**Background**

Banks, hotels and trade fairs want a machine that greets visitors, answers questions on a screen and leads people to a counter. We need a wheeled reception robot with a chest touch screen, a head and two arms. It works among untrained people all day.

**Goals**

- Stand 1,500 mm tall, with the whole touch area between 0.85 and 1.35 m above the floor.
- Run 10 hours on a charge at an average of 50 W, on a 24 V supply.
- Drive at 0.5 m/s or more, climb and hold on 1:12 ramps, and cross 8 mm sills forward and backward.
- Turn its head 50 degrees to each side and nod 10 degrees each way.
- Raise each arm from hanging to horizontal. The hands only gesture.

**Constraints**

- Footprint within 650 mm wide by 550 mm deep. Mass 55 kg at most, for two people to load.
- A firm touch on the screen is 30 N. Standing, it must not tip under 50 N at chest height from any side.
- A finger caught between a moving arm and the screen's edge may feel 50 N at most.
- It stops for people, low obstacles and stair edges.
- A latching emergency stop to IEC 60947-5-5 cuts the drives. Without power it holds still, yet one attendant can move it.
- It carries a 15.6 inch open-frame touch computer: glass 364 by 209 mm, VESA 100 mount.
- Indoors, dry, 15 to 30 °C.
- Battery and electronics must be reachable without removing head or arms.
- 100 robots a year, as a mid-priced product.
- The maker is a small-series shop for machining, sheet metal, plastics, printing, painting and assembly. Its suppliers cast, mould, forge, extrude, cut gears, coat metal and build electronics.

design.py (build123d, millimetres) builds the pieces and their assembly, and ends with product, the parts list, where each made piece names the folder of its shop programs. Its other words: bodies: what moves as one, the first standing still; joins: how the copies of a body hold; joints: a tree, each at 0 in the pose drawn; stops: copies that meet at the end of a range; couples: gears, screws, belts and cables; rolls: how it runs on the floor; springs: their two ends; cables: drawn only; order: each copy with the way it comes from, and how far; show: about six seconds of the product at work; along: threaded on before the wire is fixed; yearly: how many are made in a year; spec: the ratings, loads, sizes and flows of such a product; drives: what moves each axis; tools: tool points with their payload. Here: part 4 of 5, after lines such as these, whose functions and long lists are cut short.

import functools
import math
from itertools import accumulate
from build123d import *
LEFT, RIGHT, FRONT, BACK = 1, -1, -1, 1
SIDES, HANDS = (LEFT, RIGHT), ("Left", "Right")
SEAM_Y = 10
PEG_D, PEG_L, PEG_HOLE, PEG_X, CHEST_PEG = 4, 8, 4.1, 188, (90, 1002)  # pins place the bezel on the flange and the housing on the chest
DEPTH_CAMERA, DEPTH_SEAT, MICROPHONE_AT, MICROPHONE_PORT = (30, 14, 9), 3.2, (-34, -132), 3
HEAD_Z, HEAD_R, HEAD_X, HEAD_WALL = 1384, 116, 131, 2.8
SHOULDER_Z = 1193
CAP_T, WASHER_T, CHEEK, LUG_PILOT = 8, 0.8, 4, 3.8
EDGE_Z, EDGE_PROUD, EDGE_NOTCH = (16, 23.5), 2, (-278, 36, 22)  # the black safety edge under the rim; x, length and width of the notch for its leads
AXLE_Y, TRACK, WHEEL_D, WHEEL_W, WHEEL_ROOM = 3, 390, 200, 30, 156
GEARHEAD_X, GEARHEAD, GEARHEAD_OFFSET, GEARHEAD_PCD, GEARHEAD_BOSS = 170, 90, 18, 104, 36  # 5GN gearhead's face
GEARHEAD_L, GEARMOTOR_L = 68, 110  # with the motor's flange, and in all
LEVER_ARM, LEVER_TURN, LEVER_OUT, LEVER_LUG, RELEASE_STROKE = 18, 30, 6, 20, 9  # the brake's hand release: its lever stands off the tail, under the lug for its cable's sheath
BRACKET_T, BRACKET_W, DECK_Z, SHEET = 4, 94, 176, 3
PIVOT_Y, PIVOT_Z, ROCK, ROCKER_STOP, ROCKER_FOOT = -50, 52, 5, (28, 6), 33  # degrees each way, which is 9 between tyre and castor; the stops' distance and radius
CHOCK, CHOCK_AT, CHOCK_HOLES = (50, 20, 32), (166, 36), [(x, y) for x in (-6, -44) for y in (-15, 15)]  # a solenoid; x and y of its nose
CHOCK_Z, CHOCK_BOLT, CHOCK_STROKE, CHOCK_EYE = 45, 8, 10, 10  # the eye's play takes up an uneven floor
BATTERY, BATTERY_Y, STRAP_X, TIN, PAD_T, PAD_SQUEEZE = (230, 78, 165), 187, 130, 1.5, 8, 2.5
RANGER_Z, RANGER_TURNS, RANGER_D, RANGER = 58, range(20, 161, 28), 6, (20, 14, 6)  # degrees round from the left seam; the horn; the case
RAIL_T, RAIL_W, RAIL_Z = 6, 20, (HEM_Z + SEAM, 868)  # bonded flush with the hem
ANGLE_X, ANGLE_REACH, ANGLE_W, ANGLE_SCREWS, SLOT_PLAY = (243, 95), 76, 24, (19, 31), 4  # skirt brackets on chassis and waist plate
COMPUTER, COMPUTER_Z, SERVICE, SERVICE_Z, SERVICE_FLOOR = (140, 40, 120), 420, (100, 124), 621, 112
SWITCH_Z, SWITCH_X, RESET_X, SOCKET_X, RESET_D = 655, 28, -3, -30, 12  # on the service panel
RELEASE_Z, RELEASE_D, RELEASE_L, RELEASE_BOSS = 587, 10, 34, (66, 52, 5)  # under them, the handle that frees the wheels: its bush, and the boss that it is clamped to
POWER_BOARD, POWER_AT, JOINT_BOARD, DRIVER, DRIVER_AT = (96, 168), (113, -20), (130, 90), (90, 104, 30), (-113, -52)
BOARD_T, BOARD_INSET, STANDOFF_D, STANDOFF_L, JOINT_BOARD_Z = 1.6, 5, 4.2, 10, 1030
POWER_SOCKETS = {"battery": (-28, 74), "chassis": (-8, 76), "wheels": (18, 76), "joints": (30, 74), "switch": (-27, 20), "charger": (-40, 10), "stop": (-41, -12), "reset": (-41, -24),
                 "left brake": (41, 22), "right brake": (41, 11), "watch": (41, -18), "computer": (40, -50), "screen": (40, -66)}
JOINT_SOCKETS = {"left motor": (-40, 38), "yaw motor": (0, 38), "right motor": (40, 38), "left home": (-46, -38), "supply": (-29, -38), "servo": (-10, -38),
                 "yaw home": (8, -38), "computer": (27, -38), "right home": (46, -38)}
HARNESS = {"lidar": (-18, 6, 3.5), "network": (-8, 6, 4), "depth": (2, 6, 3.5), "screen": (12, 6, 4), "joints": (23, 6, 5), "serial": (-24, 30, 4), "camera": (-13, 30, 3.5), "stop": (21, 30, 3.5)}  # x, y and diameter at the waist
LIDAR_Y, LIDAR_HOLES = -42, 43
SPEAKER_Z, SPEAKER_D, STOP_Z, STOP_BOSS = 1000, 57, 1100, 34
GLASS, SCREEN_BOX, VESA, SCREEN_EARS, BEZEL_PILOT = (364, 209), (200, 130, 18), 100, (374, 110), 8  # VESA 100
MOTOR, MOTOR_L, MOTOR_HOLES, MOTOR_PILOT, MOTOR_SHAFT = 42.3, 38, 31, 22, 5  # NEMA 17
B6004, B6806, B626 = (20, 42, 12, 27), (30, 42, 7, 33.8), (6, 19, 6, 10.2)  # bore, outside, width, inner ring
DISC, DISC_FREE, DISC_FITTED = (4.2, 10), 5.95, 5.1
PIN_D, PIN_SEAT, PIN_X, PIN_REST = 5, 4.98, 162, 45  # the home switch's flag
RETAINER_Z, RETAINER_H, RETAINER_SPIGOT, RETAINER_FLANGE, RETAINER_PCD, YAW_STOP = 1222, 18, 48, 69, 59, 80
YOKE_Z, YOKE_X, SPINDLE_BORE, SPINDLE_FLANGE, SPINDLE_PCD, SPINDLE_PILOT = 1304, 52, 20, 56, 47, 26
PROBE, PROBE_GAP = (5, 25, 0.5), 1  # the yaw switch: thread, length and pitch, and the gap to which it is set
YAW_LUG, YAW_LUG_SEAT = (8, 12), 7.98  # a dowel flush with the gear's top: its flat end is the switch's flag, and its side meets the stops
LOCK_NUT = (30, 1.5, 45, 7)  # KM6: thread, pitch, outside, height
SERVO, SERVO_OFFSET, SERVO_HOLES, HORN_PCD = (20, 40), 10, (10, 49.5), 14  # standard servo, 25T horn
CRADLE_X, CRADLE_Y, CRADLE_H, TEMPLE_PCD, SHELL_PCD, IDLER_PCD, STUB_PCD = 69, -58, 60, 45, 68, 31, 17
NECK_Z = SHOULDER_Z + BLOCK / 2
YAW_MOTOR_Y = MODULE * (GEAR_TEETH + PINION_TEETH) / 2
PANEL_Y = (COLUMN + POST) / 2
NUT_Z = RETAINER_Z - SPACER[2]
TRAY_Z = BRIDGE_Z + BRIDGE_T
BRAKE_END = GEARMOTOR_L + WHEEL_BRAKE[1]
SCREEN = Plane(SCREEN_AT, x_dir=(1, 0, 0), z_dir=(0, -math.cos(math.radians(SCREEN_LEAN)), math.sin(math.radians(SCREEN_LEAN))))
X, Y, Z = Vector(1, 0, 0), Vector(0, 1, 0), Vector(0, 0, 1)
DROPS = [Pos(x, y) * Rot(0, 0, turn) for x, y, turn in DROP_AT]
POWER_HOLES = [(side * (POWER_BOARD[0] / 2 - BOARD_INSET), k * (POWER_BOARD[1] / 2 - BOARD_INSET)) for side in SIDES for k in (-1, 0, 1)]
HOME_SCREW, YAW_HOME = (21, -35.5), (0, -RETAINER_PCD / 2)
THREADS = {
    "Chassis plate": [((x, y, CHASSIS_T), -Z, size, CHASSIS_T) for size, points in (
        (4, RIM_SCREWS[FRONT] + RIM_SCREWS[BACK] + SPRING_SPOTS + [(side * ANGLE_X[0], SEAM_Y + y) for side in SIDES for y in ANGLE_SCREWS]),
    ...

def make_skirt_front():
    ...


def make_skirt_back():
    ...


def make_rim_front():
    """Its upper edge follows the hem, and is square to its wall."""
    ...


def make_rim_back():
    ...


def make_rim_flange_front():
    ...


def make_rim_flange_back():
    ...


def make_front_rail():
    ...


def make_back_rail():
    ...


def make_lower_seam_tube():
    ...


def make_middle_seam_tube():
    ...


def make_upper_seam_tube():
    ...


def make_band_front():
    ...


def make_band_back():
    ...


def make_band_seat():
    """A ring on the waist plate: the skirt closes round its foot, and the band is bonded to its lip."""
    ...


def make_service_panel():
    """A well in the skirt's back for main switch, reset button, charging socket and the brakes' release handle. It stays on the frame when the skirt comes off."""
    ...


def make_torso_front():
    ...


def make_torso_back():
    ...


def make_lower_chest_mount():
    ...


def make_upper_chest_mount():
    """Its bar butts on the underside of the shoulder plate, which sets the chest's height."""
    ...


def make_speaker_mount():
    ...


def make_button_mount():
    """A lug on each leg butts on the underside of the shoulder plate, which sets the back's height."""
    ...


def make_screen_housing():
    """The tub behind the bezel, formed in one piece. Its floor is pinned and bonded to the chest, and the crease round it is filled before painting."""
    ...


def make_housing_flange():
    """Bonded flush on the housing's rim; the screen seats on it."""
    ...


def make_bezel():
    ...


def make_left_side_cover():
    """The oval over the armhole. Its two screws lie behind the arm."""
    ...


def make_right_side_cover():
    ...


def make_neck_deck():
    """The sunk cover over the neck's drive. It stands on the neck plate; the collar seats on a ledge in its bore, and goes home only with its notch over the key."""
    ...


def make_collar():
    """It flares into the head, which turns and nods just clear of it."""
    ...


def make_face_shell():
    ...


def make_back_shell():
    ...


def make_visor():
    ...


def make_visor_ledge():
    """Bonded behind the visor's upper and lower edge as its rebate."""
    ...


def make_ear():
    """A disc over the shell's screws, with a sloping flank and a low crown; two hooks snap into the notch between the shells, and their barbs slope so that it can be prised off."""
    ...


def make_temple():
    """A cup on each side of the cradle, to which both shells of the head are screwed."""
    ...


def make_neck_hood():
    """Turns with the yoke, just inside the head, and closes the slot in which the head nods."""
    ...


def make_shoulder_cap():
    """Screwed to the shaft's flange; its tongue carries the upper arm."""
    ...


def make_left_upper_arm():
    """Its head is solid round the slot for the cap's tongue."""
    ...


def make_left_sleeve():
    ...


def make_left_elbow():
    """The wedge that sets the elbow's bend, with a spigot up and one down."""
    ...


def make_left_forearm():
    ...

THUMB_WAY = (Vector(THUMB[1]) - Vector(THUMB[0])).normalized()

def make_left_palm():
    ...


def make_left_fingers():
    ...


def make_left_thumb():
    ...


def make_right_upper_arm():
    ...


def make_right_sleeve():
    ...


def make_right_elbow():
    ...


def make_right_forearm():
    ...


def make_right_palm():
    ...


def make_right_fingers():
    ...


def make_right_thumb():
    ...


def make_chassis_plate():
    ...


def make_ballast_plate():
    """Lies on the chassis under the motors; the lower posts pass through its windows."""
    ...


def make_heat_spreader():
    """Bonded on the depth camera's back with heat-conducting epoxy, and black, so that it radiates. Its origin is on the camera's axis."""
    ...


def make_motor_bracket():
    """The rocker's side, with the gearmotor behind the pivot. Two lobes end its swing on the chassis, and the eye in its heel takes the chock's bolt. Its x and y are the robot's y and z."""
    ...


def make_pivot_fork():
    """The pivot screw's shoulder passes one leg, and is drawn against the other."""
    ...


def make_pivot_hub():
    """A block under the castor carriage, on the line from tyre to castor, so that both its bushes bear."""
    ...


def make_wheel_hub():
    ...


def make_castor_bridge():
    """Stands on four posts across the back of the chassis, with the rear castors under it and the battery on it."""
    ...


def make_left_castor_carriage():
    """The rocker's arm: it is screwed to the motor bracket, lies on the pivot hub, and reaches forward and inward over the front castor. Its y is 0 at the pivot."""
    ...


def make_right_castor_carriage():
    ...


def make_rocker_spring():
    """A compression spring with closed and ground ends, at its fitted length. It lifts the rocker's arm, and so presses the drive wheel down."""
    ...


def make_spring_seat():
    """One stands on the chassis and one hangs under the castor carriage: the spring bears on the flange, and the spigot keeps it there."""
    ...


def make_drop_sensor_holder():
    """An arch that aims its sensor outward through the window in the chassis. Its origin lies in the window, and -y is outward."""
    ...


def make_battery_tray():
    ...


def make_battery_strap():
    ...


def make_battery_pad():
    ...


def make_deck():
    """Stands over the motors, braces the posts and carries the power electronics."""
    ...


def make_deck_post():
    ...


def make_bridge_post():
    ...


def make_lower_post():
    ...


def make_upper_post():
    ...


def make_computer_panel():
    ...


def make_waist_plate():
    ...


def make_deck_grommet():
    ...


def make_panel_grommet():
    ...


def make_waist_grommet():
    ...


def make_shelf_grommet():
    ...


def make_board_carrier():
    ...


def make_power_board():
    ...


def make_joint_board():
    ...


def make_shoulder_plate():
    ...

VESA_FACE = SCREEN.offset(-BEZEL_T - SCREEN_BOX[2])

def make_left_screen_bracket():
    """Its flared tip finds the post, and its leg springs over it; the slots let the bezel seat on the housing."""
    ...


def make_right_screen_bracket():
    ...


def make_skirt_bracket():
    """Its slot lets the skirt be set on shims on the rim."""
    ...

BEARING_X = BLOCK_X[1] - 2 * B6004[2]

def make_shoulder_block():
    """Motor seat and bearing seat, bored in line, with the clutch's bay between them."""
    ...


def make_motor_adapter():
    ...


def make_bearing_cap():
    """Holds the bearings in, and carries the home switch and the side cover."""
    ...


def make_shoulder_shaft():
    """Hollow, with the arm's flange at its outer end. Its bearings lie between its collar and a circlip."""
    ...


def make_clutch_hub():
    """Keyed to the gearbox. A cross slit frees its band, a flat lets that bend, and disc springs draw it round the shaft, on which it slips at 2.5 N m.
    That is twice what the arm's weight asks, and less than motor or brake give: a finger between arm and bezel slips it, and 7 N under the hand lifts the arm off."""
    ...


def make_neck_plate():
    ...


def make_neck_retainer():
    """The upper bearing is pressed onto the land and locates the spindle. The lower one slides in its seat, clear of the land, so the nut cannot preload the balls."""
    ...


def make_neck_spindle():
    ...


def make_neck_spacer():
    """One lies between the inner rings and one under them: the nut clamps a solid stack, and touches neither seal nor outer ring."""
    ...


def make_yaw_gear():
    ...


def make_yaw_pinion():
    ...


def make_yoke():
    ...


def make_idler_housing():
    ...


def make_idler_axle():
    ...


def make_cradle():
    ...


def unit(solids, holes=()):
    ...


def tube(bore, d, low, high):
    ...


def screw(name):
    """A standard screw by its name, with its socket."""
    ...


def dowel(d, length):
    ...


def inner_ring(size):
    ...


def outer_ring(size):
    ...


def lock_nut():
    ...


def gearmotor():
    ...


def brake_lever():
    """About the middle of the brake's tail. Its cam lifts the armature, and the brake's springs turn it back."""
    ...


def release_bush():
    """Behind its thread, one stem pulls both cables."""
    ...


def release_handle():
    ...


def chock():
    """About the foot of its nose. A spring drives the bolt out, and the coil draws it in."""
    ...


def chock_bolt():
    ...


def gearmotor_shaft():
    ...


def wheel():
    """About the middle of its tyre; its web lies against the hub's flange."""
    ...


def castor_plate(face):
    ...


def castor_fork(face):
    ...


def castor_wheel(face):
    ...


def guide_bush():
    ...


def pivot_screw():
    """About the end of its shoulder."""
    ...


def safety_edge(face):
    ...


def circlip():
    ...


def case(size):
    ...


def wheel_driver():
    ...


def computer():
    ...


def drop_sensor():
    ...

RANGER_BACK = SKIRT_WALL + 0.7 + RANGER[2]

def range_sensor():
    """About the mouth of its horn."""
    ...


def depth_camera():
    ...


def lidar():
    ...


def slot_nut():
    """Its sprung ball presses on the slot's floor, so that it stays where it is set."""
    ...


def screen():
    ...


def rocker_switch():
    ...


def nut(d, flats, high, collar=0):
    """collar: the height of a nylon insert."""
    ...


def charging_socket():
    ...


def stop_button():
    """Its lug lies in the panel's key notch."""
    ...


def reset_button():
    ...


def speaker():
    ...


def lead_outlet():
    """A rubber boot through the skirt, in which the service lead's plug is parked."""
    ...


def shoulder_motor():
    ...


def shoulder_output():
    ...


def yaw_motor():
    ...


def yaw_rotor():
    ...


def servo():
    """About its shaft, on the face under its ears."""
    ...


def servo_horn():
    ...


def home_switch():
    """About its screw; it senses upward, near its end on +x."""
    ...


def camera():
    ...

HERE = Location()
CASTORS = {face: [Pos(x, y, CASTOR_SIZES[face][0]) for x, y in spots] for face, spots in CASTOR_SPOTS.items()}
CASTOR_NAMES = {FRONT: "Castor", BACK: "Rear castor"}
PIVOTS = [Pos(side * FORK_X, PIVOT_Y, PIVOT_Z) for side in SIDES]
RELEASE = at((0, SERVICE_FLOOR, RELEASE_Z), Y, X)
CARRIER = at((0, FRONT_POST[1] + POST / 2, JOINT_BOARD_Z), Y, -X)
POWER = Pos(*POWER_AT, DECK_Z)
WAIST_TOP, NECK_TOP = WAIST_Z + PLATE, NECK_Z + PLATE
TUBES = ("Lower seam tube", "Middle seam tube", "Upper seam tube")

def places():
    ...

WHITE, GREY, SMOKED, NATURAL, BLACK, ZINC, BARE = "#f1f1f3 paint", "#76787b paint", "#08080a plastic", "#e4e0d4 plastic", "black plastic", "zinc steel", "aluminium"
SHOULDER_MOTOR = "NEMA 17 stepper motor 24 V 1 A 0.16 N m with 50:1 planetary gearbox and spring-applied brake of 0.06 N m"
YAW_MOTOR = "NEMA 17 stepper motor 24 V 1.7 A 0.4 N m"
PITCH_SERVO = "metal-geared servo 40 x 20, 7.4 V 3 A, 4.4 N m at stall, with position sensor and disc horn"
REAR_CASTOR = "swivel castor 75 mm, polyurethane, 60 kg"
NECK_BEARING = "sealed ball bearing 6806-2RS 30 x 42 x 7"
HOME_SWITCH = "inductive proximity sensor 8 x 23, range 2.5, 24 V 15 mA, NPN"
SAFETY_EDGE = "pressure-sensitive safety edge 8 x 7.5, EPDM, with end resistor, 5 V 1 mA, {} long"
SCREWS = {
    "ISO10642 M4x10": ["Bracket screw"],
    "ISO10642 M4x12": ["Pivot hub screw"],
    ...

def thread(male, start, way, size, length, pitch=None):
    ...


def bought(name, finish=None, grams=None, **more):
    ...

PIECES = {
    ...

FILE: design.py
    "Rear castor wheel": bought(REAR_CASTOR, "grey plastic", 110),
    "Guide bush": bought("flanged sintered bronze bush 8 x 12 x 16", "bronze", 8),
    "Drop sensor": bought("infrared time-of-flight drop sensor, beam of 18 degrees, 5 V 30 mA, RS-485, looped through", BLACK, 8),
    "Range sensor": bought("ultrasonic range sensor 40 mm to 1.2 m, horn of 120 x 40 degrees, 5 V 10 mA, RS-485, looped through", BLACK, 3),
    "Front safety edge": bought(SAFETY_EDGE.format(760), "black rubber", 45, material="rubber"),
    "Rear safety edge": bought(SAFETY_EDGE.format(925), "black rubber", 55, material="rubber"),
    "Depth camera": bought("time-of-flight depth camera 100 x 75 degrees, 4 m, 30 frames a second, 5 V 2 W, USB", BLACK, 8),
    "Battery": bought("LiFePO4 battery pack 25.6 V 25 Ah with protection board (BMS), thermistor and 30 A fuse", "#2457a8 plastic", 5750),
    "Wheel driver": bought("two-channel brushless motor driver 24 V 2 x 10 A with Hall, CAN, RS-485 and safety edge inputs", "black paint", 320),
    "Computer": bought("fanless motion computer 12 V 15 W with inertial unit, CAN, analogue and digital lines and wireless", "dark grey paint", 850),
    "Standoff": bought("STANDOFF M3x10"),
    "Slot nut": bought("sliding nut M4 with spring ball for slot 6", ZINC, 3),
    "Rail insert": bought("INSERT M4x6"),
    "Main switch": bought("SWITCH rocker"),
    "Charging socket": bought("JACK 5.5x2.1"),
    "Socket nut": bought("ISO4035 M8x1"),
    "Reset button": bought("push button 12 mm, momentary, normally open, 24 V 2 A", "#2457a8 plastic", 8, threads=[thread(True, (0, 0, 0), -Z, RESET_D, 11, 0.75)]),
    "Reset nut": bought("panel nut M12 x 0.75", ZINC, 1.5, threads=[thread(False, (0, 0, 0), Z, RESET_D, 3, 0.75)]),
    "Lidar": bought("360 degree lidar 12 m, 5 V 1.2 W, USB", BLACK, 110),
    "Lead outlet": bought("rubber cable boot with plug holder", "black rubber", 10, material="rubber"),
    "Shoulder bearing outer": bought("BEARING 6004"),
    "Shoulder bearing inner": bought("BEARING 6004"),
    "Shoulder switch": bought(HOME_SWITCH, BLACK, 5),
    "Yaw switch": bought("inductive proximity sensor M5 x 0.5, range 1.5, 24 V 10 mA, NPN", "stainless steel", 4, threads=[thread(True, (0, 0, 0), -Z, *PROBE)]),
    "Yaw switch nut": bought("ISO4035 M5x0.5"),
    "Shoulder flag pin": bought("ISO2338 5x28"),
    "Yaw lug": bought("ISO2338 8x12"),
    "Housing pin": bought("ISO2338 4x8"),
    "Shoulder motor": bought(SHOULDER_MOTOR, "black paint", 560),
    "Shoulder motor shaft": bought(SHOULDER_MOTOR, "steel", 25),
    "Neck bearing outer": bought(NECK_BEARING, "steel", 16),
    "Neck bearing inner": bought(NECK_BEARING, "steel", 10),
    "Neck nut": bought("bearing lock nut KM6, M30 x 1.5", "blackened steel", 42, threads=[thread(False, (0, 0, 0), -Z, LOCK_NUT[0], LOCK_NUT[3], LOCK_NUT[1])]),
    "Yaw motor": bought(YAW_MOTOR, "black paint", 220),
    "Yaw rotor": bought(YAW_MOTOR, "steel", 60),
    "Servo": bought(PITCH_SERVO, "#b02020 plastic", 60),
    "Servo horn": bought(PITCH_SERVO, BARE, 6),
    "Idler bearing outer": bought("BEARING 626"),
    "Idler bearing inner": bought("BEARING 626"),
    "Camera": bought("USB camera 8 MP 5 V 1 W with built-in microphone", BLACK, 45),
    "Microphone": bought("electret microphone 9.7 x 5, 3 V", BLACK, 1),
    "Speaker": bought("speaker 57 mm 4 ohm 5 W", "black paint", 95),
    "Stop button": bought("emergency stop button 22 mm, latching, normally closed, 24 V 3 A", "#c0281e plastic", 45, threads=[thread(True, (0, 0, 0), -Z, 22, 16, 1)]),
    "Button nut": bought("panel nut M22 x 1", ZINC, 6, threads=[thread(False, (0, 0, 0), Z, 22, 4, 1)]),
    "Screen": bought("15.6 inch open-frame touch panel computer 12 V 18 W with amplifier, VESA 100", "#0d0d0f plastic", 1750),
    "Shell screw": bought("ISO7050 countersunk thread-forming screw 2.9x13", ZINC, 0.6, threads=[thread(True, (0, 0, -1.3), -Z, 2.9, 11.7, -1.1)]),
    **{name: bought(size) for size, names in SCREWS.items() for name in names},
}
for title, entry in PIECES.items():
    if "bought" not in entry:
        entry["folder"] = title.lower().replace(" ", "_")
    if title in THREADS:
        entry["threads"] = [thread(False, *tap) for tap in THREADS[title]]
PIECES["Neck spindle"]["threads"].append(thread(True, (0, 0, NUT_Z - LOCK_NUT[3] - YOKE_Z), Z, LOCK_NUT[0], LOCK_NUT[3] + 1, LOCK_NUT[1]))
PLACES = {name: [HERE] for name in PIECES} | places()


def copies(name, shape=None):
    shape = screw(PIECES[name]["bought"]) if shape is None else shape
    return [place * shape for place in PLACES[name]]


if __name__ == "__main__":
    assembly = Compound(children=[
        *copies("Chassis plate", make_chassis_plate()),  # Chassis plate
        *copies("Ballast plate", make_ballast_plate()),  # Ballast plate
        *copies("Motor bracket", make_motor_bracket()),  # Motor bracket
        *copies("Wheel hub", make_wheel_hub()),  # Wheel hub

        *copies("Castor bridge", make_castor_bridge()),  # Castor bridge
        *copies("Left castor carriage", make_left_castor_carriage()),  # Left castor carriage
        *copies("Right castor carriage", make_right_castor_carriage()),  # Right castor carriage
        *copies("Pivot fork", make_pivot_fork()),  # Pivot fork
        *copies("Pivot hub", make_pivot_hub()),  # Pivot hub
        *copies("Rocker spring", make_rocker_spring()),  # Rocker spring
        *copies("Spring seat", make_spring_seat()),  # Spring seat
        *copies("Battery tray", make_battery_tray()),  # Battery tray
        *copies("Battery strap", make_battery_strap()),  # Battery strap
        *copies("Battery pad", make_battery_pad()),  # Battery pad
        *copies("Deck grommet", make_deck_grommet()),  # Deck grommet
        *copies("Panel grommet", make_panel_grommet()),  # Panel grommet
        *copies("Waist grommet", make_waist_grommet()),  # Waist grommet
        *copies("Shelf grommet", make_shelf_grommet()),  # Shelf grommet
        *copies("Deck", make_deck()),  # Deck
        *copies("Computer panel", make_computer_panel()),  # Computer panel
        *copies("Board carrier", make_board_carrier()),  # Board carrier
        *copies("Skirt bracket", make_skirt_bracket()),  # Skirt bracket
        *copies("Yoke", make_yoke()),  # Yoke
        *copies("Cradle", make_cradle()),  # Cradle
        *copies("Deck post", make_deck_post()),  # Deck post
        *copies("Bridge post", make_bridge_post()),  # Bridge post
        *copies("Lower post", make_lower_post()),  # Lower post
        *copies("Upper post", make_upper_post()),  # Upper post
        *copies("Waist plate", make_waist_plate()),  # Waist plate
        *copies("Shoulder plate", make_shoulder_plate()),  # Shoulder plate
        *copies("Neck plate", make_neck_plate()),  # Neck plate
        *copies("Shoulder block", make_shoulder_block()),  # Shoulder block
        *copies("Motor adapter", make_motor_adapter()),  # Motor adapter
        *copies("Neck retainer", make_neck_retainer()),  # Neck retainer
        *copies("Neck spindle", make_neck_spindle()),  # Neck spindle
        *copies("Neck spacer", make_neck_spacer()),  # Neck spacer
        *copies("Idler housing", make_idler_housing()),  # Idler housing
        *copies("Bearing cap", make_bearing_cap()),  # Bearing cap
        *copies("Shoulder shaft", make_shoulder_shaft()),  # Shoulder shaft
        *copies("Clutch hub", make_clutch_hub()),  # Clutch hub
        *copies("Yaw gear", make_yaw_gear()),  # Yaw gear
        *copies("Yaw pinion", make_yaw_pinion()),  # Yaw pinion
        *copies("Idler axle", make_idler_axle()),  # Idler axle
        *copies("Left screen bracket", make_left_screen_bracket()),  # Left screen bracket
        *copies("Right screen bracket", make_right_screen_bracket()),  # Right screen bracket
        *copies("Heat spreader", make_heat_spreader()),  # Heat spreader
        *copies("Power board", make_power_board()),  # Power board
        *copies("Joint board", make_joint_board()),  # Joint board
        *copies("Skirt front", make_skirt_front()),  # Skirt front
        *copies("Skirt back", make_skirt_back()),  # Skirt back
        *copies("Torso front", make_torso_front()),  # Torso front
        *copies("Torso back", make_torso_back()),  # Torso back
        *copies("Face shell", make_face_shell()),  # Face shell
        *copies("Back shell", make_back_shell()),  # Back shell
        *copies("Bezel", make_bezel()),  # Bezel
        *copies("Screen housing", make_screen_housing()),  # Screen housing
        *copies("Housing flange", make_housing_flange()),  # Housing flange
        *copies("Rim front", make_rim_front()),  # Rim front
        *copies("Rim back", make_rim_back()),  # Rim back
        *copies("Rim flange front", make_rim_flange_front()),  # Rim flange front
        *copies("Rim flange back", make_rim_flange_back()),  # Rim flange back
        *copies("Front rail", make_front_rail()),  # Front rail
        *copies("Back rail", make_back_rail()),  # Back rail
        *copies("Lower seam tube", make_lower_seam_tube()),  # Lower seam tube
        *copies("Middle seam tube", make_middle_seam_tube()),  # Middle seam tube
        *copies("Upper seam tube", make_upper_seam_tube()),  # Upper seam tube
        *copies("Band front", make_band_front()),  # Band front
        *copies("Band back", make_band_back()),  # Band back
        *copies("Visor", make_visor()),  # Visor
        *copies("Band seat", make_band_seat()),  # Band seat
        *copies("Drop sensor holder", make_drop_sensor_holder()),  # Drop sensor holder
        *copies("Lower chest mount", make_lower_chest_mount()),  # Lower chest mount
        *copies("Upper chest mount", make_upper_chest_mount()),  # Upper chest mount
        *copies("Speaker mount", make_speaker_mount()),  # Speaker mount
        *copies("Button mount", make_button_mount()),  # Button mount
        *copies("Temple", make_temple()),  # Temple
        *copies("Visor ledge", make_visor_ledge()),  # Visor ledge
        *copies("Service panel", make_service_panel()),  # Service panel
        *copies("Left side cover", make_left_side_cover()),  # Left side cover
        *copies("Right side cover", make_right_side_cover()),  # Right side cover
        *copies("Neck deck", make_neck_deck()),  # Neck deck
        *copies("Collar", make_collar()),  # Collar
        *copies("Neck hood", make_neck_hood()),  # Neck hood
        *copies("Shoulder cap", make_shoulder_cap()),  # Shoulder cap
        *copies("Ear", make_ear()),  # Ear
        *copies("Left upper arm", make_left_upper_arm()),  # Left upper arm
        *copies("Left sleeve", make_left_sleeve()),  # Left sleeve
        *copies("Left elbow", make_left_elbow()),  # Left elbow
        *copies("Left forearm", make_left_forearm()),  # Left forearm
        *copies("Left palm", make_left_palm()),  # Left palm
        *copies("Left fingers", make_left_fingers()),  # Left fingers
        *copies("Left thumb", make_left_thumb()),  # Left thumb
        *copies("Right upper arm", make_right_upper_arm()),  # Right upper arm
        *copies("Right sleeve", make_right_sleeve()),  # Right sleeve
        *copies("Right elbow", make_right_elbow()),  # Right elbow
        *copies("Right forearm", make_right_forearm()),  # Right forearm
        *copies("Right palm", make_right_palm()),  # Right palm
        *copies("Right fingers", make_right_fingers()),  # Right fingers
        *copies("Right thumb", make_right_thumb()),  # Right thumb
        *copies("Gearmotor", gearmotor()),  # Gearmotor
        *copies("Gearmotor shaft", gearmotor_shaft()),  # Gearmotor shaft
        *copies("Brake lever", brake_lever()),  # Brake lever
        *copies("Release bush", release_bush()),  # Release bush
        *copies("Release handle", release_handle()),  # Release handle
        *copies("Release nut", nut(RELEASE_D, 16, 5)),  # Release nut
        *copies("Chock", chock()),  # Chock
        *copies("Chock bolt", chock_bolt()),  # Chock bolt
        *copies("Gearmotor nut", nut(6, 10, 5.2, 1.8)),  # Gearmotor nut
        *copies("Castor nut", nut(5, 8, 4.7, 1.5)),  # Castor nut
        *copies("Pivot screw", pivot_screw()),  # Pivot screw
        *copies("Pivot nut", nut(6, 10, 5.2, 1.8)),  # Pivot nut
        *copies("Shoulder circlip", circlip()),  # Shoulder circlip
        *copies("Clutch washer", tube(4.3, 9, 0, WASHER_T)),  # Clutch washer
        *copies("Clutch spring", tube(*DISC, 0, DISC_FITTED)),  # Clutch spring
        *copies("Flange washer", tube(4.3, 9, 0, WASHER_T)),  # Flange washer
        *copies("Wheel", wheel()),  # Wheel
        *copies("Castor plate", castor_plate(FRONT)),  # Castor plate
        *copies("Rear castor plate", castor_plate(BACK)),  # Rear castor plate
        *copies("Castor fork", castor_fork(FRONT)),  # Castor fork
        *copies("Rear castor fork", castor_fork(BACK)),  # Rear castor fork
        *copies("Castor wheel", castor_wheel(FRONT)),  # Castor wheel
        *copies("Rear castor wheel", castor_wheel(BACK)),  # Rear castor wheel
        *copies("Guide bush", guide_bush()),  # Guide bush
        *copies("Drop sensor", drop_sensor()),  # Drop sensor
        *copies("Range sensor", range_sensor()),  # Range sensor
        *copies("Front safety edge", safety_edge(FRONT)),  # Front safety edge
        *copies("Rear safety edge", safety_edge(BACK)),  # Rear safety edge
        *copies("Depth camera", depth_camera()),  # Depth camera
        *copies("Battery", unit([case(BATTERY)])),  # Battery
        *copies("Wheel driver", wheel_driver()),  # Wheel driver
        *copies("Computer", computer()),  # Computer
        *copies("Standoff", tube(3, STANDOFF_D, 0, STANDOFF_L)),  # Standoff
        *copies("Slot nut", slot_nut()),  # Slot nut
        *copies("Rail insert", tube(4, 5, -RAIL_T, 0)),  # Rail insert
        *copies("Main switch", rocker_switch()),  # Main switch
        *copies("Charging socket", charging_socket()),  # Charging socket
        *copies("Socket nut", nut(8, 13, 4)),  # Socket nut
        *copies("Reset button", reset_button()),  # Reset button
        *copies("Reset nut", nut(RESET_D, 14, 3)),  # Reset nut
        *copies("Lidar", lidar()),  # Lidar
        *copies("Lead outlet", lead_outlet()),  # Lead outlet
        *copies("Shoulder bearing outer", outer_ring(B6004)),  # Shoulder bearing outer
        *copies("Shoulder bearing inner", inner_ring(B6004)),  # Shoulder bearing inner
        *copies("Shoulder switch", home_switch()),  # Shoulder switch
        *copies("Yaw switch", tube(0, PROBE[0], -PROBE[1], 0)),  # Yaw switch
        *copies("Yaw switch nut", nut(5, 8, 2.5)),  # Yaw switch nut
        *copies("Shoulder flag pin", dowel(PIN_D, 28)),  # Shoulder flag pin
        *copies("Yaw lug", dowel(*YAW_LUG)),  # Yaw lug
        *copies("Housing pin", dowel(PEG_D, PEG_L)),  # Housing pin
        *copies("Shoulder motor", shoulder_motor()),  # Shoulder motor
        *copies("Shoulder motor shaft", shoulder_output()),  # Shoulder motor shaft
        *copies("Neck bearing outer", outer_ring(B6806)),  # Neck bearing outer
        *copies("Neck bearing inner", inner_ring(B6806)),  # Neck bearing inner
        *copies("Neck nut", lock_nut()),  # Neck nut
        *copies("Yaw motor", yaw_motor()),  # Yaw motor
        *copies("Yaw rotor", yaw_rotor()),  # Yaw rotor
        *copies("Servo", servo()),  # Servo
        *copies("Servo horn", servo_horn()),  # Servo horn
        *copies("Idler bearing outer", outer_ring(B626)),  # Idler bearing outer
        *copies("Idler bearing inner", inner_ring(B626)),  # Idler bearing inner
        *copies("Camera", camera()),  # Camera
        *copies("Microphone", tube(0, 9.7, 0, 5)),  # Microphone
        *copies("Speaker", speaker()),  # Speaker
        *copies("Stop button", stop_button()),  # Stop button
        *copies("Button nut", nut(22, 26, 4)),  # Button nut
        *copies("Screen", screen()),  # Screen
        *copies("Shell screw"),  # Shell screw
        *copies("Bracket screw"),  # Bracket screw
        *copies("Rim screw"),  # Rim screw
        *copies("VESA screw"),  # VESA screw
        *copies("Gearmotor screw"),  # Gearmotor screw
        *copies("Wheel screw"),  # Wheel screw
        *copies("Castor screw"),  # Castor screw
        *copies("Rear castor screw"),  # Rear castor screw
        *copies("Pivot hub screw"),  # Pivot hub screw
        *copies("Bridge post screw"),  # Bridge post screw
        *copies("Ballast screw"),  # Ballast screw
        *copies("Holder screw"),  # Holder screw
        *copies("Chock screw"),  # Chock screw
        *copies("Hub set screw"),  # Hub set screw
        *copies("Gear set screw"),  # Gear set screw
        *copies("Bridge screw"),  # Bridge screw
        *copies("Strap screw"),  # Strap screw
        *copies("Yaw stop"),  # Yaw stop
        *copies("Rocker screw"),  # Rocker screw
        *copies("Spring seat screw"),  # Spring seat screw
        *copies("Block screw"),  # Block screw
        *copies("Neck plate screw"),  # Neck plate screw
        *copies("Seam screw"),  # Seam screw
        *copies("Drop sensor screw"),  # Drop sensor screw
        *copies("Board screw"),  # Board screw
        *copies("Driver screw"),  # Driver screw
        *copies("Computer screw"),  # Computer screw
        *copies("Servo screw"),  # Servo screw
        *copies("Horn screw"),  # Horn screw
        *copies("Axle screw"),  # Axle screw
        *copies("Temple screw"),  # Temple screw
        *copies("Cover screw"),  # Cover screw
        *copies("Deck screw"),  # Deck screw
        *copies("Panel screw"),  # Panel screw
        *copies("Carrier screw"),  # Carrier screw
        *copies("Chest screw"),  # Chest screw
        *copies("Back screw"),  # Back screw
        *copies("Skirt bracket screw"),  # Skirt bracket screw
        *copies("Rail screw"),  # Rail screw
        *copies("Yoke screw"),  # Yoke screw
        *copies("Screen screw"),  # Screen screw
        *copies("Flange screw"),  # Flange screw
        *copies("Clutch screw"),  # Clutch screw
        *copies("Lower post screw"),  # Lower post screw
        *copies("Upper post screw"),  # Upper post screw
        *copies("Service screw"),  # Service screw
        *copies("Hood screw"),  # Hood screw
        *copies("Neck deck screw"),  # Neck deck screw
        *copies("Upper arm screw"),  # Upper arm screw
        *copies("Bezel screw"),  # Bezel screw
        *copies("Lidar screw"),  # Lidar screw
        *copies("Seat screw"),  # Seat screw
        *copies("Shoulder switch screw"),  # Shoulder switch screw
        *copies("Camera screw"),  # Camera screw
        *copies("Bearing cap screw"),  # Bearing cap screw
        *copies("Yaw motor screw"),  # Yaw motor screw
        *copies("Adapter screw"),  # Adapter screw
        *copies("Gearhead screw"),  # Gearhead screw
        *copies("Idler screw"),  # Idler screw
        *copies("Retainer screw"),  # Retainer screw
        *copies("Pinion set screw"),  # Pinion set screw
    ])


# ---------------------------------------------------------------- how it holds, moves and goes together


def every(*names):
    return [f"{name}-{k + 1}" for name in names for k in range(len(PLACES[name]))]


def half(k, *names):
    """The first (0) or second (1) half of these pieces' copies: left or right, lower or upper."""
    return [copy for name in names for copy in every(name)[k * len(PLACES[name]) // 2 :][: len(PLACES[name]) // 2]]


def axis_of(copy):
    name, _, k = copy.rpartition("-")
    return tuple(round(v, 5) + 0.0 for v in PLACES[name][int(k) - 1].z_axis.direction)


def put(what, way=None, travel=40):
    return {"put": [what] if isinstance(what, str) else what, **({} if way is None else {"from": list(way), "travel": travel})}


def drive_in(screws, travel=20):
    """Steps that bring each copy in along its own axis."""
    return [put([copy for copy in screws if axis_of(copy) == way], way, travel) for way in dict.fromkeys(map(axis_of, screws))]


def aside(name, steps, way, travel):
    """A group that is built on the bench and then put in."""
    return [{"group": name, "steps": steps}, put("@" + name, way, travel)]


CORNERS = {"left front": "left rocker", "right front": "right rocker", "left rear": "frame", "right rear": "frame"}  # the castors, and what carries each


def arm(k):
    return [f"{HANDS[k]} {name}-1" for name in ("upper arm", "sleeve", "elbow", "forearm", "palm", "fingers", "thumb")]


def castor(k, *kinds):
    """These parts' copies at one of the four castors."""
    return half(k % 2, *[f"{CASTOR_NAMES[FRONT if k < 2 else BACK]} {kind}" for kind in kinds])


def castor_steps(k):
    return [put(castor(k, "plate", "fork", "wheel"), -Z, 60), *drive_in(castor(k, "screw"), 100)]


def upper_seat(k):
    """The spring's seat under a rocker's arm, and its screw."""
    return [half(1, name)[k] for name in ("Spring seat", "Spring seat screw")]


def rocker_steps(k):
    """The chock's bolt is held back while the rocker is lowered onto its spring, and the arm is held down until the fork's screws are in."""
    out, n = X * SIDES[k], k + 1
    built, lowered = aside(f"rocker {n}", [
        put(f"Pivot hub-{n}"), *drive_in(half(k, "Guide bush")), put(f"Pivot fork-{n}", -Z), *drive_in(half(k, "Pivot screw"), 70), *drive_in(half(k, "Pivot nut")),
        put(f"{HANDS[k]} castor carriage-1", Z), *drive_in(half(k, "Pivot hub screw")), *[put(copy, -Z) for copy in upper_seat(k)], *castor_steps(k), *drive_in(half(k, "Castor nut")),
        put(f"Motor bracket-{n}", out), *drive_in(half(k, "Rocker screw")),
        put(half(k, "Gearmotor", "Gearmotor shaft", "Brake lever"), -out, 150), *drive_in(half(k, "Gearmotor screw"), 90), *drive_in(half(k, "Gearmotor nut")),
        put(f"Wheel hub-{n}", out), *drive_in(half(k, "Hub set screw")), put(f"Wheel-{n}", out), *drive_in(half(k, "Wheel screw")),
    ], Z, 200)
    return [built, lowered | {"aside": {f"Chock bolt-{n}": list(-out * CHOCK_STROKE)}}, *drive_in(half(k, "Bracket screw"), 14)]


def drop_steps(n):
    screws = [f"Drop sensor screw-{2 * n - k}" for k in (1, 0)]
    return aside(f"drop sensor {n}", [put(f"Drop sensor holder-{n}"), *drive_in([f"Drop sensor-{n}"]), *drive_in(screws)], Z, 40)


def bearing(name, n):
    return [f"{name} bearing outer-{n}", f"{name} bearing inner-{n}"]


def shoulder_steps(k):
    out, n = X * SIDES[k], k + 1
    return aside(f"shoulder {n}", [
        put(f"Shoulder block-{n}"), put(bearing("Shoulder", 2 * n - 1), out), put(bearing("Shoulder", 2 * n), out), put(f"Bearing cap-{n}", out),
        *drive_in(half(k, "Bearing cap screw", "Shoulder switch")), *drive_in(half(k, "Shoulder switch screw")),
        *aside(f"shaft {n}", [put(f"Shoulder shaft-{n}"), *drive_in(half(k, "Shoulder flag pin"))], out, 70),
        put(f"Shoulder circlip-{n}", -out), put(f"Clutch hub-{n}", -out),
        *aside(f"clutch screw {n}", [put(f"Clutch screw-{n}"), put(f"Clutch spring-{n}", -Z), put(f"Clutch washer-{n}", -Z)], Z, 50),
        *aside(f"shoulder motor {n}", [put(f"Motor adapter-{n}"), put(half(k, "Shoulder motor", "Shoulder motor shaft"), -out), *drive_in(half(k, "Gearhead screw"))], -out, 40),
        *drive_in(half(k, "Adapter screw")),
    ], Z, 80)


def arm_steps(k):
    out, (upper, *lower, thumb) = X * SIDES[k], arm(k)
    return [
        put(f"{HANDS[k]} side cover-1", out, 60), *drive_in(half(k, "Cover screw"), 45), put(f"Shoulder cap-{k + 1}", out),
        *drive_in(half(k, "Flange washer"), 60), *drive_in(half(k, "Flange screw"), 60),
        *aside(f"arm {k + 1}", [put(upper), *[put(copy, -Z, 90) for copy in lower], put(thumb, THUMB_WAY)], out, 70),
        *drive_in(half(k, "Upper arm screw"), 45),
    ]


NUTS, STANDOFFS, BOARD_SCREWS, ON_DECK = every("Slot nut"), every("Standoff"), every("Board screw"), len(POWER_HOLES)
# Slot nuts are set to their heights with a gauge, and stay there on their balls. Each clutch's screw is set against a torque wrench on the arm's flange.
# Machine screws without a lock nut have a nylon locking patch, and the neck nut has threadlocker; the yaw gears are greased.
# Service: the back skirt opens battery, fuses, wheel driver and computer; the torso's back opens the joint board and, to an angled key, the screen's screws; two screws free an arm.
ORDER = [
    put("Chassis plate-1"), put("Front safety edge-1", -Y, 220), put("Rear safety edge-1", Y, 280),
    put("Ballast plate-1", Z), *drive_in(every("Ballast screw"), 17),
    *[step for k in range(len(DROPS)) for step in drop_steps(k + 1)], *drive_in(every("Holder screw")),
    *[put(half(k, "Chock", "Chock bolt"), Z) for k in (0, 1)], *drive_in(every("Chock screw"), 40),
    put(every("Deck post", "Bridge post"), Z), *drive_in(half(0, "Deck screw") + every("Bridge post screw"), 17),
    put(half(0, "Spring seat"), Z), *drive_in(half(0, "Spring seat screw")), put(every("Rocker spring"), Z),
    *rocker_steps(0), *rocker_steps(1),
    *aside("bridge", [put("Castor bridge-1"), *castor_steps(2), *castor_steps(3)], Z, 120), *drive_in(every("Bridge screw"), 30),
    put(half(0, "Skirt bracket"), Z), *drive_in(half(0, "Skirt bracket screw")),
    put("Battery tray-1", Z, 170), put("Battery-1", Z, 170),
    *aside("strap", [put("Battery strap-1"), put("Battery pad-1", -Z)], Z, 180), *drive_in(every("Strap screw")),
    *aside("front rim", [put("Rim front-1"), put("Rim flange front-1", -Z)], -Y, 220),
    *aside("back rim", [put("Rim back-1"), put("Rim flange back-1", -Z), *[put(copy, -Vector(axis_of(copy))) for copy in every("Range sensor")]], Y, 280),
    *drive_in(every("Rim screw")),
    *aside("deck", [put("Deck-1"), put(STANDOFFS[:ON_DECK] + ["Deck grommet-1"], -Z)], Z, 60), *drive_in(half(1, "Deck screw")),
    put(["Power board-1", "Wheel driver-1"], Z), *drive_in(BOARD_SCREWS[:ON_DECK] + every("Driver screw")),
    put(every("Lower post"), Z, 200), *drive_in(half(0, "Lower post screw"), 17), put(NUTS[0:4:2], Z, 560), put(NUTS[1:4:2], Z, 180),
    *aside("computer", [
        put("Service panel-1"), put(every("Main switch", "Charging socket", "Reset button"), Y, 60), put(every("Release bush", "Release handle"), Y, 90),
        put(every("Socket nut", "Reset nut", "Release nut"), -Y, 60), put("Computer panel-1", -Y), *drive_in(every("Service screw")),
        put(["Computer-1", "Panel grommet-1"], Y), *drive_in(every("Computer screw")),
    ], Y, 100), *drive_in(every("Panel screw")),
    *aside("waist", [
        put("Waist plate-1"), put(every("Upper post", "Lidar", "Waist grommet"), Z), *drive_in(half(0, "Upper post screw") + every("Lidar screw")),
        put(half(1, "Skirt bracket"), -Z), *drive_in(half(1, "Skirt bracket screw")),
    ], Z, 100), *drive_in(half(1, "Lower post screw")),
    *aside("band", [put("Band seat-1"), put("Band front-1", -Y, 110), put("Band back-1", Y, 110)], Z, 300), *drive_in(every("Seat screw")),
    put(NUTS[4::2], Z, 200), put(NUTS[5::2], Z, 120),
    *aside("joint board", [put("Board carrier-1"), put(STANDOFFS[ON_DECK:], -Y), put("Joint board-1", Y), *drive_in(BOARD_SCREWS[ON_DECK:])], Z, 200), *drive_in(every("Carrier screw")),
    put("Shoulder plate-1", Z), put("Shelf grommet-1", Z), *drive_in(half(1, "Upper post screw")),
    *shoulder_steps(0), *shoulder_steps(1), *drive_in(every("Block screw")),
    *aside("neck", [
        put("Neck retainer-1"), put(every("Yaw stop"), Z), put(bearing("Neck", 1), -Z), put("Neck spacer-1", Z), put(bearing("Neck", 2), Z), put("Neck plate-1", -Z), *drive_in(every("Retainer screw")),
        put(["Yaw motor-1", "Yaw rotor-1"], -Z), *drive_in(every("Yaw motor screw")),
        put("Yaw pinion-1", Z), *drive_in(every("Pinion set screw")),
        *aside("spindle", [put("Yaw gear-1"), put("Yaw lug-1", -Z), put("Neck spindle-1", Z, 60), *drive_in(every("Gear set screw"))], Z, 50), put("Neck spacer-2", -Z, 50), put("Neck nut-1", -Z, 50),
        put("Yaw switch-1", -Z), put("Yaw switch nut-1", -Z),
    ], Z, 60), *drive_in(every("Neck plate screw")),
    put("Neck deck-1", Z, 90), *drive_in(every("Neck deck screw"), 90), put("Collar-1", Z, 80),
    *aside("yoke", [
        put("Yoke-1"), put("Neck hood-1", -Z), *drive_in(every("Hood screw")), put(["Servo-1", "Servo horn-1"], X), *drive_in(every("Servo screw")),
        *aside("idler", [put("Idler housing-1"), put(bearing("Idler", 1), X)], -X, 30), *drive_in(every("Idler screw")),
    ], Z, 60), *drive_in(every("Yoke screw")),
    *aside("cradle", [put("Cradle-1"), put("Camera-1", -Y), *drive_in(every("Camera screw"))], -Y, 80), *drive_in(every("Horn screw")),
    put("Idler axle-1", -X), *drive_in(every("Axle screw")), put("Temple-1", X), put("Temple-2", -X), *drive_in(every("Temple screw"), 55),
    *aside("front skirt", [put("Skirt front-1"), put(every("Front rail"), Y), *drive_in(every("Rail insert"))], -Y, 220), *drive_in(every("Rail screw")),
    *aside("back skirt", [put("Skirt back-1"), put(every("Back rail"), -Y), put(every(*TUBES), Y, 200), *drive_in(every("Lead outlet"))], Y, 280), *drive_in(every("Seam screw"), 220),
    *aside("chest", [
        put("Torso front-1"), put(["Lower chest mount-1", "Upper chest mount-1"], Y, 120),
        put(half(0, "Housing pin"), -Y), *aside("housing", [
            put("Screen housing-1"), *[{"put": [copy], "path": [list(Vector(axis_of(copy)) * DEPTH_SEAT), [0, -20, 70], [0, -100, 0]]} for copy in every("Depth camera", "Microphone", "Heat spreader")],
            put("Housing flange-1", SCREEN.z_dir),
        ], -Y, 100),
    ], -Y, 150), *drive_in(every("Chest screw")),
    *aside("back", [
        put("Torso back-1"), put(["Speaker mount-1", "Button mount-1"], -Y, 110), put("Speaker-1", -Y, 100), put("Stop button-1", Y, 50), put("Button nut-1", -Y, 100),
    ], Y, 150), *drive_in(every("Back screw"), 70),
    *aside("screen", [
        put("Bezel-1"), put(["Screen-1", *half(1, "Housing pin")], -SCREEN.z_dir), *drive_in(every("Bezel screw")),
        put(["Left screen bracket-1", "Right screen bracket-1"], -SCREEN.z_dir), *drive_in(every("VESA screw")),
    ], SCREEN.z_dir, 150), *drive_in(every("Screen screw"), 90),
    *arm_steps(0), *arm_steps(1),
    *aside("face", [put("Face shell-1"), put(every("Visor ledge"), Y, 120), put("Visor-1", -Y, 70)], (Z / 5 - Y).normalized(), 140),
    put("Back shell-1", (Z / 5 + Y).normalized(), 140), *drive_in(every("Shell screw")), put("Ear-1", X), put("Ear-2", -X),
]

BODIES = {
    "frame": ["Chassis plate-1"],
    **{f"{hand.lower()} wheel": half(k, "Wheel", "Gearmotor shaft", "Wheel hub", "Hub set screw", "Wheel screw") for k, hand in enumerate(HANDS)},
    **{f"{hand.lower()} rocker": half(k, "Motor bracket", "Gearmotor", "Gearmotor screw", "Gearmotor nut", "Pivot hub", "Pivot hub screw", "Guide bush", "Rocker screw", "Castor plate", "Castor screw", "Castor nut")
       + [f"{hand} castor carriage-1", *upper_seat(k)] for k, hand in enumerate(HANDS)},
    **{f"{hand.lower()} {body}": half(k, name) for k, hand in enumerate(HANDS) for body, name in (("chock", "Chock bolt"), ("brake lever", "Brake lever"))},
    "release": every("Release handle"),
    **{f"{corner} {body}": castor(k, kind) for k, corner in enumerate(CORNERS) for body, kind in (("swivel", "fork"), ("roller", "wheel"))},
    **{f"{hand.lower()} arm": half(k, "Shoulder shaft", "Shoulder bearing inner", "Shoulder flag pin", "Shoulder circlip", "Clutch hub", "Clutch washer", "Clutch spring", "Clutch screw", "Shoulder motor shaft",
                                   "Shoulder cap", "Flange washer", "Flange screw", "Upper arm screw") + arm(k) for k, hand in enumerate(HANDS)},
    "yaw rotor": every("Yaw rotor", "Yaw pinion", "Pinion set screw"),
    "neck": every("Neck spindle", "Neck bearing inner", "Neck spacer", "Neck nut", "Yaw gear", "Gear set screw", "Yaw lug", "Yoke", "Yoke screw", "Neck hood", "Hood screw",
                  "Servo", "Servo screw", "Idler housing", "Idler bearing outer", "Idler screw"),
    "head": every("Cradle", "Servo horn", "Horn screw", "Idler axle", "Idler bearing inner", "Axle screw", "Camera", "Camera screw", "Temple", "Temple screw",
                  "Face shell", "Back shell", "Visor", "Visor ledge", "Shell screw", "Ear"),
}

BONDED = {
    "Skirt front-1": every("Front rail"), "Skirt back-1": every("Back rail", *TUBES), "Rim front-1": ["Rim flange front-1"], "Rim back-1": every("Rim flange back", "Range sensor"),
    "Band seat-1": every("Band front", "Band back"), "Torso front-1": every("Lower chest mount", "Upper chest mount", "Screen housing") + half(0, "Housing pin"),
    "Chassis plate-1": every("Front safety edge", "Rear safety edge"), **{f"Back rail-{k + 1}": half(k, *TUBES) for k in (0, 1)},
    "Screen housing-1": every("Depth camera", "Microphone", "Housing flange"), "Depth camera-1": ["Heat spreader-1"], "Bezel-1": half(1, "Housing pin"),
    "Torso back-1": every("Speaker mount", "Button mount"), "Speaker mount-1": ["Speaker-1"],
    "Neck deck-1": ["Collar-1"], "Face shell-1": every("Visor ledge"), "Visor-1": every("Visor ledge"), "Battery strap-1": ["Battery pad-1"],
    "Deck-1": ["Deck grommet-1"], "Computer panel-1": ["Panel grommet-1"], "Waist plate-1": ["Waist grommet-1"], "Shoulder plate-1": ["Shelf grommet-1"],
    **{arm(k)[n]: [arm(k)[n + 1]] for k in (0, 1) for n in range(4)}, **{arm(k)[4]: arm(k)[5:] for k in (0, 1)},
}
PRESSED = {
    **{f"Pivot hub-{k + 1}": half(k, "Guide bush") for k in (0, 1)},  # r7 in H7, shut in by the fork
    "Deck-1": STANDOFFS[:ON_DECK], "Board carrier-1": STANDOFFS[ON_DECK:],  # clinched
    **{f"Front rail-{k + 1}": half(k, "Rail insert") for k in (0, 1)},  # knurled and set with heat
    **{f"Shoulder block-{k + 1}": half(k, "Shoulder bearing outer") for k in (0, 1)},  # a push fit in H7, shut in by the cap
    **{f"Shoulder shaft-{k + 1}": half(k, "Shoulder bearing inner", "Shoulder flag pin") for k in (0, 1)},  # the rings are a push fit between collar and circlip
    "Neck retainer-1": ["Neck bearing outer-2"], "Yaw gear-1": every("Yaw lug"),
    "Neck spindle-1": every("Neck bearing inner"),  # a push fit between shoulder and nut
    "Idler housing-1": ["Idler bearing outer-1"], "Idler axle-1": ["Idler bearing inner-1"],  # push fits, shut in by the yoke and the axle's shoulder
}
JOINS = [[copy, base, how] for how, table in (("glue", BONDED), ("press", PRESSED)) for base, group in table.items() for copy in group] + [
    *[[f"Clutch hub-{n}", f"Shoulder shaft-{n}", "clamp"] for n in (1, 2)],  # a slip clutch: arm and gearbox turn as one only up to 2.5 N m
    *[[f"Shoulder circlip-{n}", f"Shoulder shaft-{n}", "snap"] for n in (1, 2)],
    *[[ear, shell, "snap"] for ear in every("Ear") for shell in every("Face shell", "Back shell")], ["Main switch-1", "Service panel-1", "snap"], ["Lead outlet-1", "Skirt back-1", "snap"],
]


def hinge(name, base, moves, point, axis, limits=None):
    return {"name": name, "type": "hinge", "on": base, "moves": moves, "at": list(point), "axis": list(axis), **({"range": limits} if limits else {})}


def slide(name, point, axis, stroke):
    return hinge(name, "frame", name, point, axis, [0, stroke]) | {"type": "slide"}


JOINTS = [
    *[hinge(f"{hand.lower()} rocker", "frame", f"{hand.lower()} rocker", pivot.position, X, [-ROCK, ROCK]) | {"holds_by": "load", "after": {f"{hand.lower()} chock": CHOCK_STROKE}} for hand, pivot in zip(HANDS, PIVOTS)],  # the floor sets it
    *[slide(f"{hand.lower()} chock", (side * CHOCK_AT[0], CHOCK_AT[1], CHOCK_Z), X * -side, CHOCK_STROKE) for hand, side in zip(HANDS, SIDES)],
    slide("release", RELEASE.position, Y, RELEASE_STROKE),
    *[hinge(f"{hand.lower()} brake lever", f"{hand.lower()} rocker", f"{hand.lower()} brake lever", lever.position, X * -side, [0, LEVER_TURN]) for hand, side, lever in zip(HANDS, SIDES, PLACES["Brake lever"])],
    *[hinge(f"{hand.lower()} wheel", f"{hand.lower()} rocker", f"{hand.lower()} wheel", (side * GEARHEAD_X, AXLE_Y, WHEEL_D / 2), X) for hand, side in zip(HANDS, SIDES)],
    *[hinge(f"{corner} swivel", base, f"{corner} swivel", swivel.position - Z * 9, Z) for (corner, base), swivel in zip(CORNERS.items(), CASTORS[FRONT] + CASTORS[BACK])],
    *[hinge(f"{corner} roller", f"{corner} swivel", f"{corner} roller", place.position, X) for corner, place in zip(CORNERS, PLACES["Castor wheel"] + PLACES["Rear castor wheel"])],
    *[hinge(f"{hand.lower()} shoulder", "frame", f"{hand.lower()} arm", (side * (BEARING_X + B6004[2]), 0, SHOULDER_Z), -X, [-20, 90]) for hand, side in zip(HANDS, SIDES)],
    hinge("head yaw", "frame", "neck", (0, 0, RETAINER_Z + RETAINER_H / 2), Z, [-60, 60]),  # the controller's range; the lug meets its stops at 64
    hinge("yaw rotor", "frame", "yaw rotor", (0, YAW_MOTOR_Y, NECK_Z), Z),
    hinge("head pitch", "neck", "head", (0, 0, HEAD_Z), X, [-15, 15]),
]


def cable(d, colour, *points, bend=5):
    """A sheathed cable of two cores or more along corner points, each corner rounded to bend diameters; a point that isn't on the frame names its body first."""
    bodies, points = [p[0] if len(p) == 4 else "frame" for p in points], [Vector(p[-3:]) for p in points]
    legs = [b - a for a, b in zip(points, points[1:])]
    room = [leg.length * (0.85 if k in (0, len(legs) - 1) else 0.48) for k, leg in enumerate(legs)]
    through = [(bodies[0], points[0], legs[0])]
    for k, (before, after) in enumerate(zip(legs, legs[1:])):
        reach = min(max(bend * d * math.tan(math.radians(before.get_angle(after)) / 2), 2 * d), room[k], room[k + 1])
        through += [(bodies[k + 1], points[k + 1] + leg.normalized() * reach * way, leg) for leg, way in ((before, -1), (after, 1))]
    through.append((bodies[-1], points[-1], legs[-1]))
    return {"d": d, "finish": f"{colour} rubber", "through": [[body, list(point), list(way.normalized())] for body, point, way in through]}


def power_plug(name, z):
    """From a socket of the power board straight up to z."""
    x, y, top = (POWER * Pos(*POWER_SOCKETS[name], STANDOFF_L + BOARD_T)).position
    return (x, y, top), (x, y, z)


def joint_plug(name, y):
    """From a socket of the joint board straight back to y."""
    x, face, z = (CARRIER * Pos(*JOINT_SOCKETS[name], STANDOFF_L + BOARD_T)).position
    return (x, face, z), (x, y, z)


def computer_plug(x, y, z):
    """From a socket on top of the computer up to z, and forward through the panel into the column."""
    return (x, PANEL_Y + 20, COMPUTER_Z + COMPUTER[2] / 2), (x, PANEL_Y + 20, z), (x, y, z)


def screen_plug(x, up, y):
    point = VESA_FACE.from_local_coords((x, up, 0))
    return tuple(point), (x, y, point.Z)

DRIVER_X, BATTERY_TOP, MOTOR_END = DRIVER_AT[0] + DRIVER[0] / 2, TRAY_Z + TIN + BATTERY[2], GEARHEAD_X - GEARMOTOR_L


def riser(name, low, high):
    """Straight up through the cable's own hole in the waist grommet."""
    return [(*HARNESS[name][:2], z) for z in (low, high)]


def from_computer(name, colour, high, *points):
    x, y, d = HARNESS[name]
    return cable(d, colour, *computer_plug(x, y, 520), (x, y, high), *points)


def spot(copy, *point):
    name, _, k = copy.rpartition("-")
    return tuple((PLACES[name][int(k) - 1] * Pos(*point)).position)


def drop_plug(n, side, z):
    """From one of the two sockets in a drop sensor's upper side straight up to z."""
    x, y, top = spot(f"Drop sensor-{n}", side * 6, -8, 6)
    return (x, y, top), (x, y, z)


def range_plug(n, side, z):
    """From one of the two sockets on a range sensor up to z, along the rim."""
    return [spot(f"Range sensor-{n}", side * 6, up, RANGER[2] / 2 - RANGER_BACK) for up in (RANGER[1] / 2, z - RANGER_Z)]


def bowden(k, x):
    """From a brake's lever through its lug, up the column at x, and back to the release handle."""
    hand, (u, v, z) = HANDS[k].lower(), spot(f"Brake lever-{k + 1}", 0, LEVER_ARM, -LEVER_OUT)
    return cable(4, "black", (f"{hand} brake lever", u, v, z + 5), (u, v, DECK_Z), (x, -13, RELEASE_Z), ("release", *spot("Release bush-1", SIDES[k] * 2.2, 0, -RELEASE_L)), bend=15)


def driver_plug(x, face, z):
    """From the height z into the wheel driver's front or back."""
    y = DRIVER_AT[1] + face * (DRIVER[1] - 24) / 2
    return (x, y + face * 26, z), (x, y + face * 26, 198), (x, y, 198)


def edge_lead(face):
    """From a safety edge's end up through the notch in the chassis."""
    y, x = SEAM_Y + face * 6, EDGE_NOTCH[0]
    return (x - 6, y, 21), (x + 13, y, 21), (x + 13, y, 55)


# Rails. 24 V (25.6 V LiFePO4, 25 Ah) from the battery through the power board's 15 A fuse. Charging, 29.2 V 3 A: cable 3, then a diode and a 5 A fuse.
#   24 V run, 0.85 A: through main switch and stop button, and a relay that holds itself in once the reset button is pressed. The stop button or the charger drops it.
#   24 V drives, 12 A peak: through two relays in series on the run rail; the second closes after 0.4 s of precharge. The joint board's share has a 5 A fuse.
#   12 V, 2 x 3 A: the power board's converters, behind a 5 A fuse and the main switch, for computer and screen. They stay on at a stop, as does the joint controller, by cable 14.
#   7.4 V, 3 A: the joint board's converter, for the servo. 5 V, 0.5 A a port: the computer, for lidar and cameras; the wheel driver, for drop and range sensors.
# Wheel motors (3.8 A each) and their Hall encoders: wheel driver, cables 5 and 6. It takes its orders by cable 9.
# Wheel brakes (0.25 A each): the run rail, cables 7 and 8. They hold with 100 N, and stop it within 170 on the level, with 0.1 s of delay; the computer lifts them to drive, or to let it be pushed.
# Chocks (0.13 A each): in parallel with the brakes, cables 50 and 51, so their bolts lock the rockers whenever the brakes close.
# Without power, the handle on the service panel lifts both brakes by the Bowden cables 52 and 53, and the robot is drawn by it; they close when it is let go.
# Shoulder steppers (1 A) with their brakes (0.15 A, 3 N m at the arm) and yaw stepper (1.5 A): the joint board's three DRV8825 and brake output, cables 18 to 20.
# Home switches: its inputs, cables 21 to 23; they also show a slipped clutch each time an arm comes down. Pitch servo: cable 24.
# Stop button: cable 13. Reset button: cable 31. The computer reads the run rail and both relays by cable 32, and doesn't drive if a contact has welded.
# Lidar: cable 15. Camera: cable 17. Depth camera, for steps and for all that lies under the lidar's plane: cable 33.
# Drop sensors: the wheel driver, cables 34 to 41. Range sensors, for what lies under the lidar's plane behind and at the rear flanks: the wheel driver, cables 44 to 49.
# Safety edges: the wheel driver, cables 42 and 43. They give only 2 before the rim, so they don't prevent a blow: they cut the drive if all else has missed.
# Speaker and microphone: the screen, cables 25 to 27. There are no fans.
CABLES = [
    cable(7, "red", (85, BATTERY_Y - 22, BATTERY_TOP), (85, BATTERY_Y - 22, 310), *power_plug("battery", 310)[::-1]),  # 1 battery, 2 x 2.5 mm2
    cable(4, "red", *power_plug("switch", 250), (103, 72, 340), (103, 72, SWITCH_Z), (SWITCH_X, 72, SWITCH_Z), spot("Main switch-1", 0, 0, -17)),  # 2 main switch, 2 x 1 mm2
    cable(4, "red", *power_plug("charger", 265), (73, 90, 265), (-95, 90, 265), (-95, 74, 340), (-95, 74, SWITCH_Z), (SOCKET_X, 74, SWITCH_Z), spot("Charging socket-1", 0, 0, -13)),  # 3 charging, 2 x 1 mm2
    cable(6, "red", *power_plug("wheels", 250), (-36, -18, 250), (-36, -18, 203), (DRIVER_X, -18, 203)),  # 4 wheel driver, 2 x 1.5 mm2
    cable(6, "black", ("left rocker", MOTOR_END, AXLE_Y, 152), ("left rocker", 10, AXLE_Y, 152), (10, AXLE_Y, 193), (DRIVER_X, -22, 193)),  # 5 left wheel motor
    cable(6, "black", ("right rocker", -MOTOR_END, -16, 148), ("right rocker", -14, -16, 148), (-14, -16, 191), (DRIVER_X, -36, 191)),  # 6 right wheel motor
    *[cable(3, "red", *[(f"{hand.lower()} rocker", side * x, y, 112) for x in (GEARHEAD_X - BRAKE_END, 4)], (side * 4, y, z), (70, 16, z), *power_plug(f"{hand.lower()} brake", z)[::-1])
      for hand, side, y, z in zip(HANDS, SIDES, (16, -10), (222, 230))],  # 7, 8 wheel brakes
    cable(4, "grey", *computer_plug(-3, -28, 505), (-3, -28, 250), (-20, -72, 225), (-30, -72, 195), (DRIVER_X, -72, 195)),  # 9 CAN
    cable(4, "yellow", *power_plug("computer", 285), (75, -20, 300), (6, -20, 300), *computer_plug(6, -20, 505)[::-1]),  # 10 computer, 12 V
    cable(HARNESS["screen"][2], "yellow", *power_plug("screen", 300), (80, 6, 315), *riser("screen", 315, 930), (14, -15, 965), *screen_plug(14, -42, -15)[::-1]),  # 11 screen, 12 V
    cable(HARNESS["joints"][2], "red", *power_plug("joints", 330), *riser("joints", 330, 910), (29, 34, 950), *joint_plug("supply", 34)[::-1]),  # 12 joint board, 24 V
    cable(HARNESS["stop"][2], "red", *power_plug("stop", 330), (70, 30, 360), *riser("stop", 360, 910), (21, 50, 950), (21, 50, STOP_Z - 30), (0, 50, STOP_Z), spot("Stop button-1", 0, 0, -38)),  # 13 stop button
    from_computer("serial", "grey", 920, (-27, 30, 950), *joint_plug("computer", 30)[::-1]),  # 14 joint board, serial
    from_computer("lidar", "grey", WAIST_TOP + 18, (-15, LIDAR_Y + 28, WAIST_TOP + 18)),  # 15 lidar
    from_computer("network", "blue", 925, (-15, -15, 965), *screen_plug(-15, -42, -15)[::-1]),  # 16 screen, network
    from_computer("camera", "grey", 930, (-16, 42, 965), (-16, 42, 1090), (0, -4, 1140), (0, -4, 1215), ("neck", 0, -4, 1320), ("neck", -12, 24, 1350),
          ("head", 0, 10, HEAD_Z), ("head", 0, CRADLE_Y - SHEET, HEAD_Z)),  # 17 camera, through the spindle
    *[cable(4, "black", *joint_plug(f"{hand.lower()} motor", 26), (side * 40, 26, 1100), (side * 26, 0, 1140), (side * 26, 0, SHOULDER_Z - MOTOR / 2)) for hand, side in zip(HANDS, SIDES)],  # 18, 19 shoulder motors and brakes
    cable(4, "black", *joint_plug("yaw motor", 37), (0, 37, NECK_Z - MOTOR_L)),  # 20 yaw motor
    *[cable(2.5, "grey", spot(f"Shoulder switch-{n}", -4.5, 0, 2.5), (side * 153.5, 21, 1110), (side * 84, 21, 1110), (side * 46, 24, 1030), *joint_plug(f"{hand.lower()} home", 24)[::-1])
      for n, hand, side in zip((1, 2), HANDS, SIDES)],  # 21, 22 shoulder switches
    cable(2.5, "grey", spot("Yaw switch-1", 0, 0, -PROBE[1]), (*YAW_HOME, 1198), (0, -38, 1175), (0, -38, 1095), (-8, 24, 1095), *joint_plug("yaw home", 24)[::-1]),  # 23 yaw switch
    cable(3, "orange", *joint_plug("servo", 26), (10, 26, 1100), (0, 4, 1145), (0, 4, 1215), ("neck", 0, 4, 1316), ("neck", 34, 0, 1334), ("neck", 34, 0, HEAD_Z - SERVO_OFFSET - SERVO[1] / 2)),  # 24 servo, through the spindle
    cable(3, "black", *screen_plug(-28, 22, 70), (-50, 70, 1060), (-50, 78, SPEAKER_Z), (-16, 78, SPEAKER_Z)),  # 25 speaker
    *[cable(1.2, colour, *[tuple(Vector(point) + X * x) for point in (spot("Microphone-1", 0, 0, 5), spot("Microphone-1", 0, 0, 12), spot("Screen-1", MICROPHONE_AT[0], -85, -20), spot("Screen-1", MICROPHONE_AT[0], -SCREEN_BOX[1] / 2, -20))])
      for colour, x in (("red", 1.5), ("black", -1.5))],  # 26, 27 chest microphone
    cable(3, "green", *power_plug("chassis", 215), (125, 100, 215), (ANGLE_X[0], 100, 215), spot("Skirt bracket screw-2", 0, 0, 90), spot("Skirt bracket screw-2", 0, 0, 2.2)),  # 28 ground to the chassis
    cable(4, "black", *computer_plug(50, 0, 560)[:2], (110, 82, 570), spot("Lead outlet-1", 0, 0, -45), spot("Lead outlet-1", 0, 0, -7.5)),  # 29 service lead, inside
    cable(5, "black", spot("Lead outlet-1", -28, 0, 6), (213, 8, 538), (216, -34, 490), (228, -34, 450), (250, -5, 450), (258, 24, 495), (240, 34, 545), spot("Lead outlet-1", -28, 0, 19)),  # 30 its loop by the left hand
    cable(3, "red", *power_plug("reset", 240), (112, 64, 350), (112, 64, SWITCH_Z - 7), (RESET_X, 64, SWITCH_Z - 7), spot("Reset button-1", 0, 0, -18)),  # 31 reset button
    cable(4, "grey", *power_plug("watch", 345), (75, -12, 360), (28, -12, 360), *computer_plug(28, -12, 505)[::-1]),  # 32 relays' state and brake release
    from_computer("depth", "grey", 925, (0, -50, 975), (0, -50, 1026), (0, -106, 1026), spot("Depth camera-1", 0, 0, 19), spot("Depth camera-1", 0, 0, DEPTH_SEAT + DEPTH_CAMERA[2])),  # 33 depth camera
    *[cable(3, "grey", *drop_plug(n, RIGHT, z), (x, y, z), *drop_plug(n + 1, LEFT, z)[::-1])
      for n, x, y, z in ((1, 208, -101, 62), (2, 72, -148, 98), (3, -72, -148, 98), (4, -208, -101, 62), (6, -110, 248, 92), (7, 110, 248, 92))],  # 34 to 39 from drop sensor to drop sensor, round wheels and castors
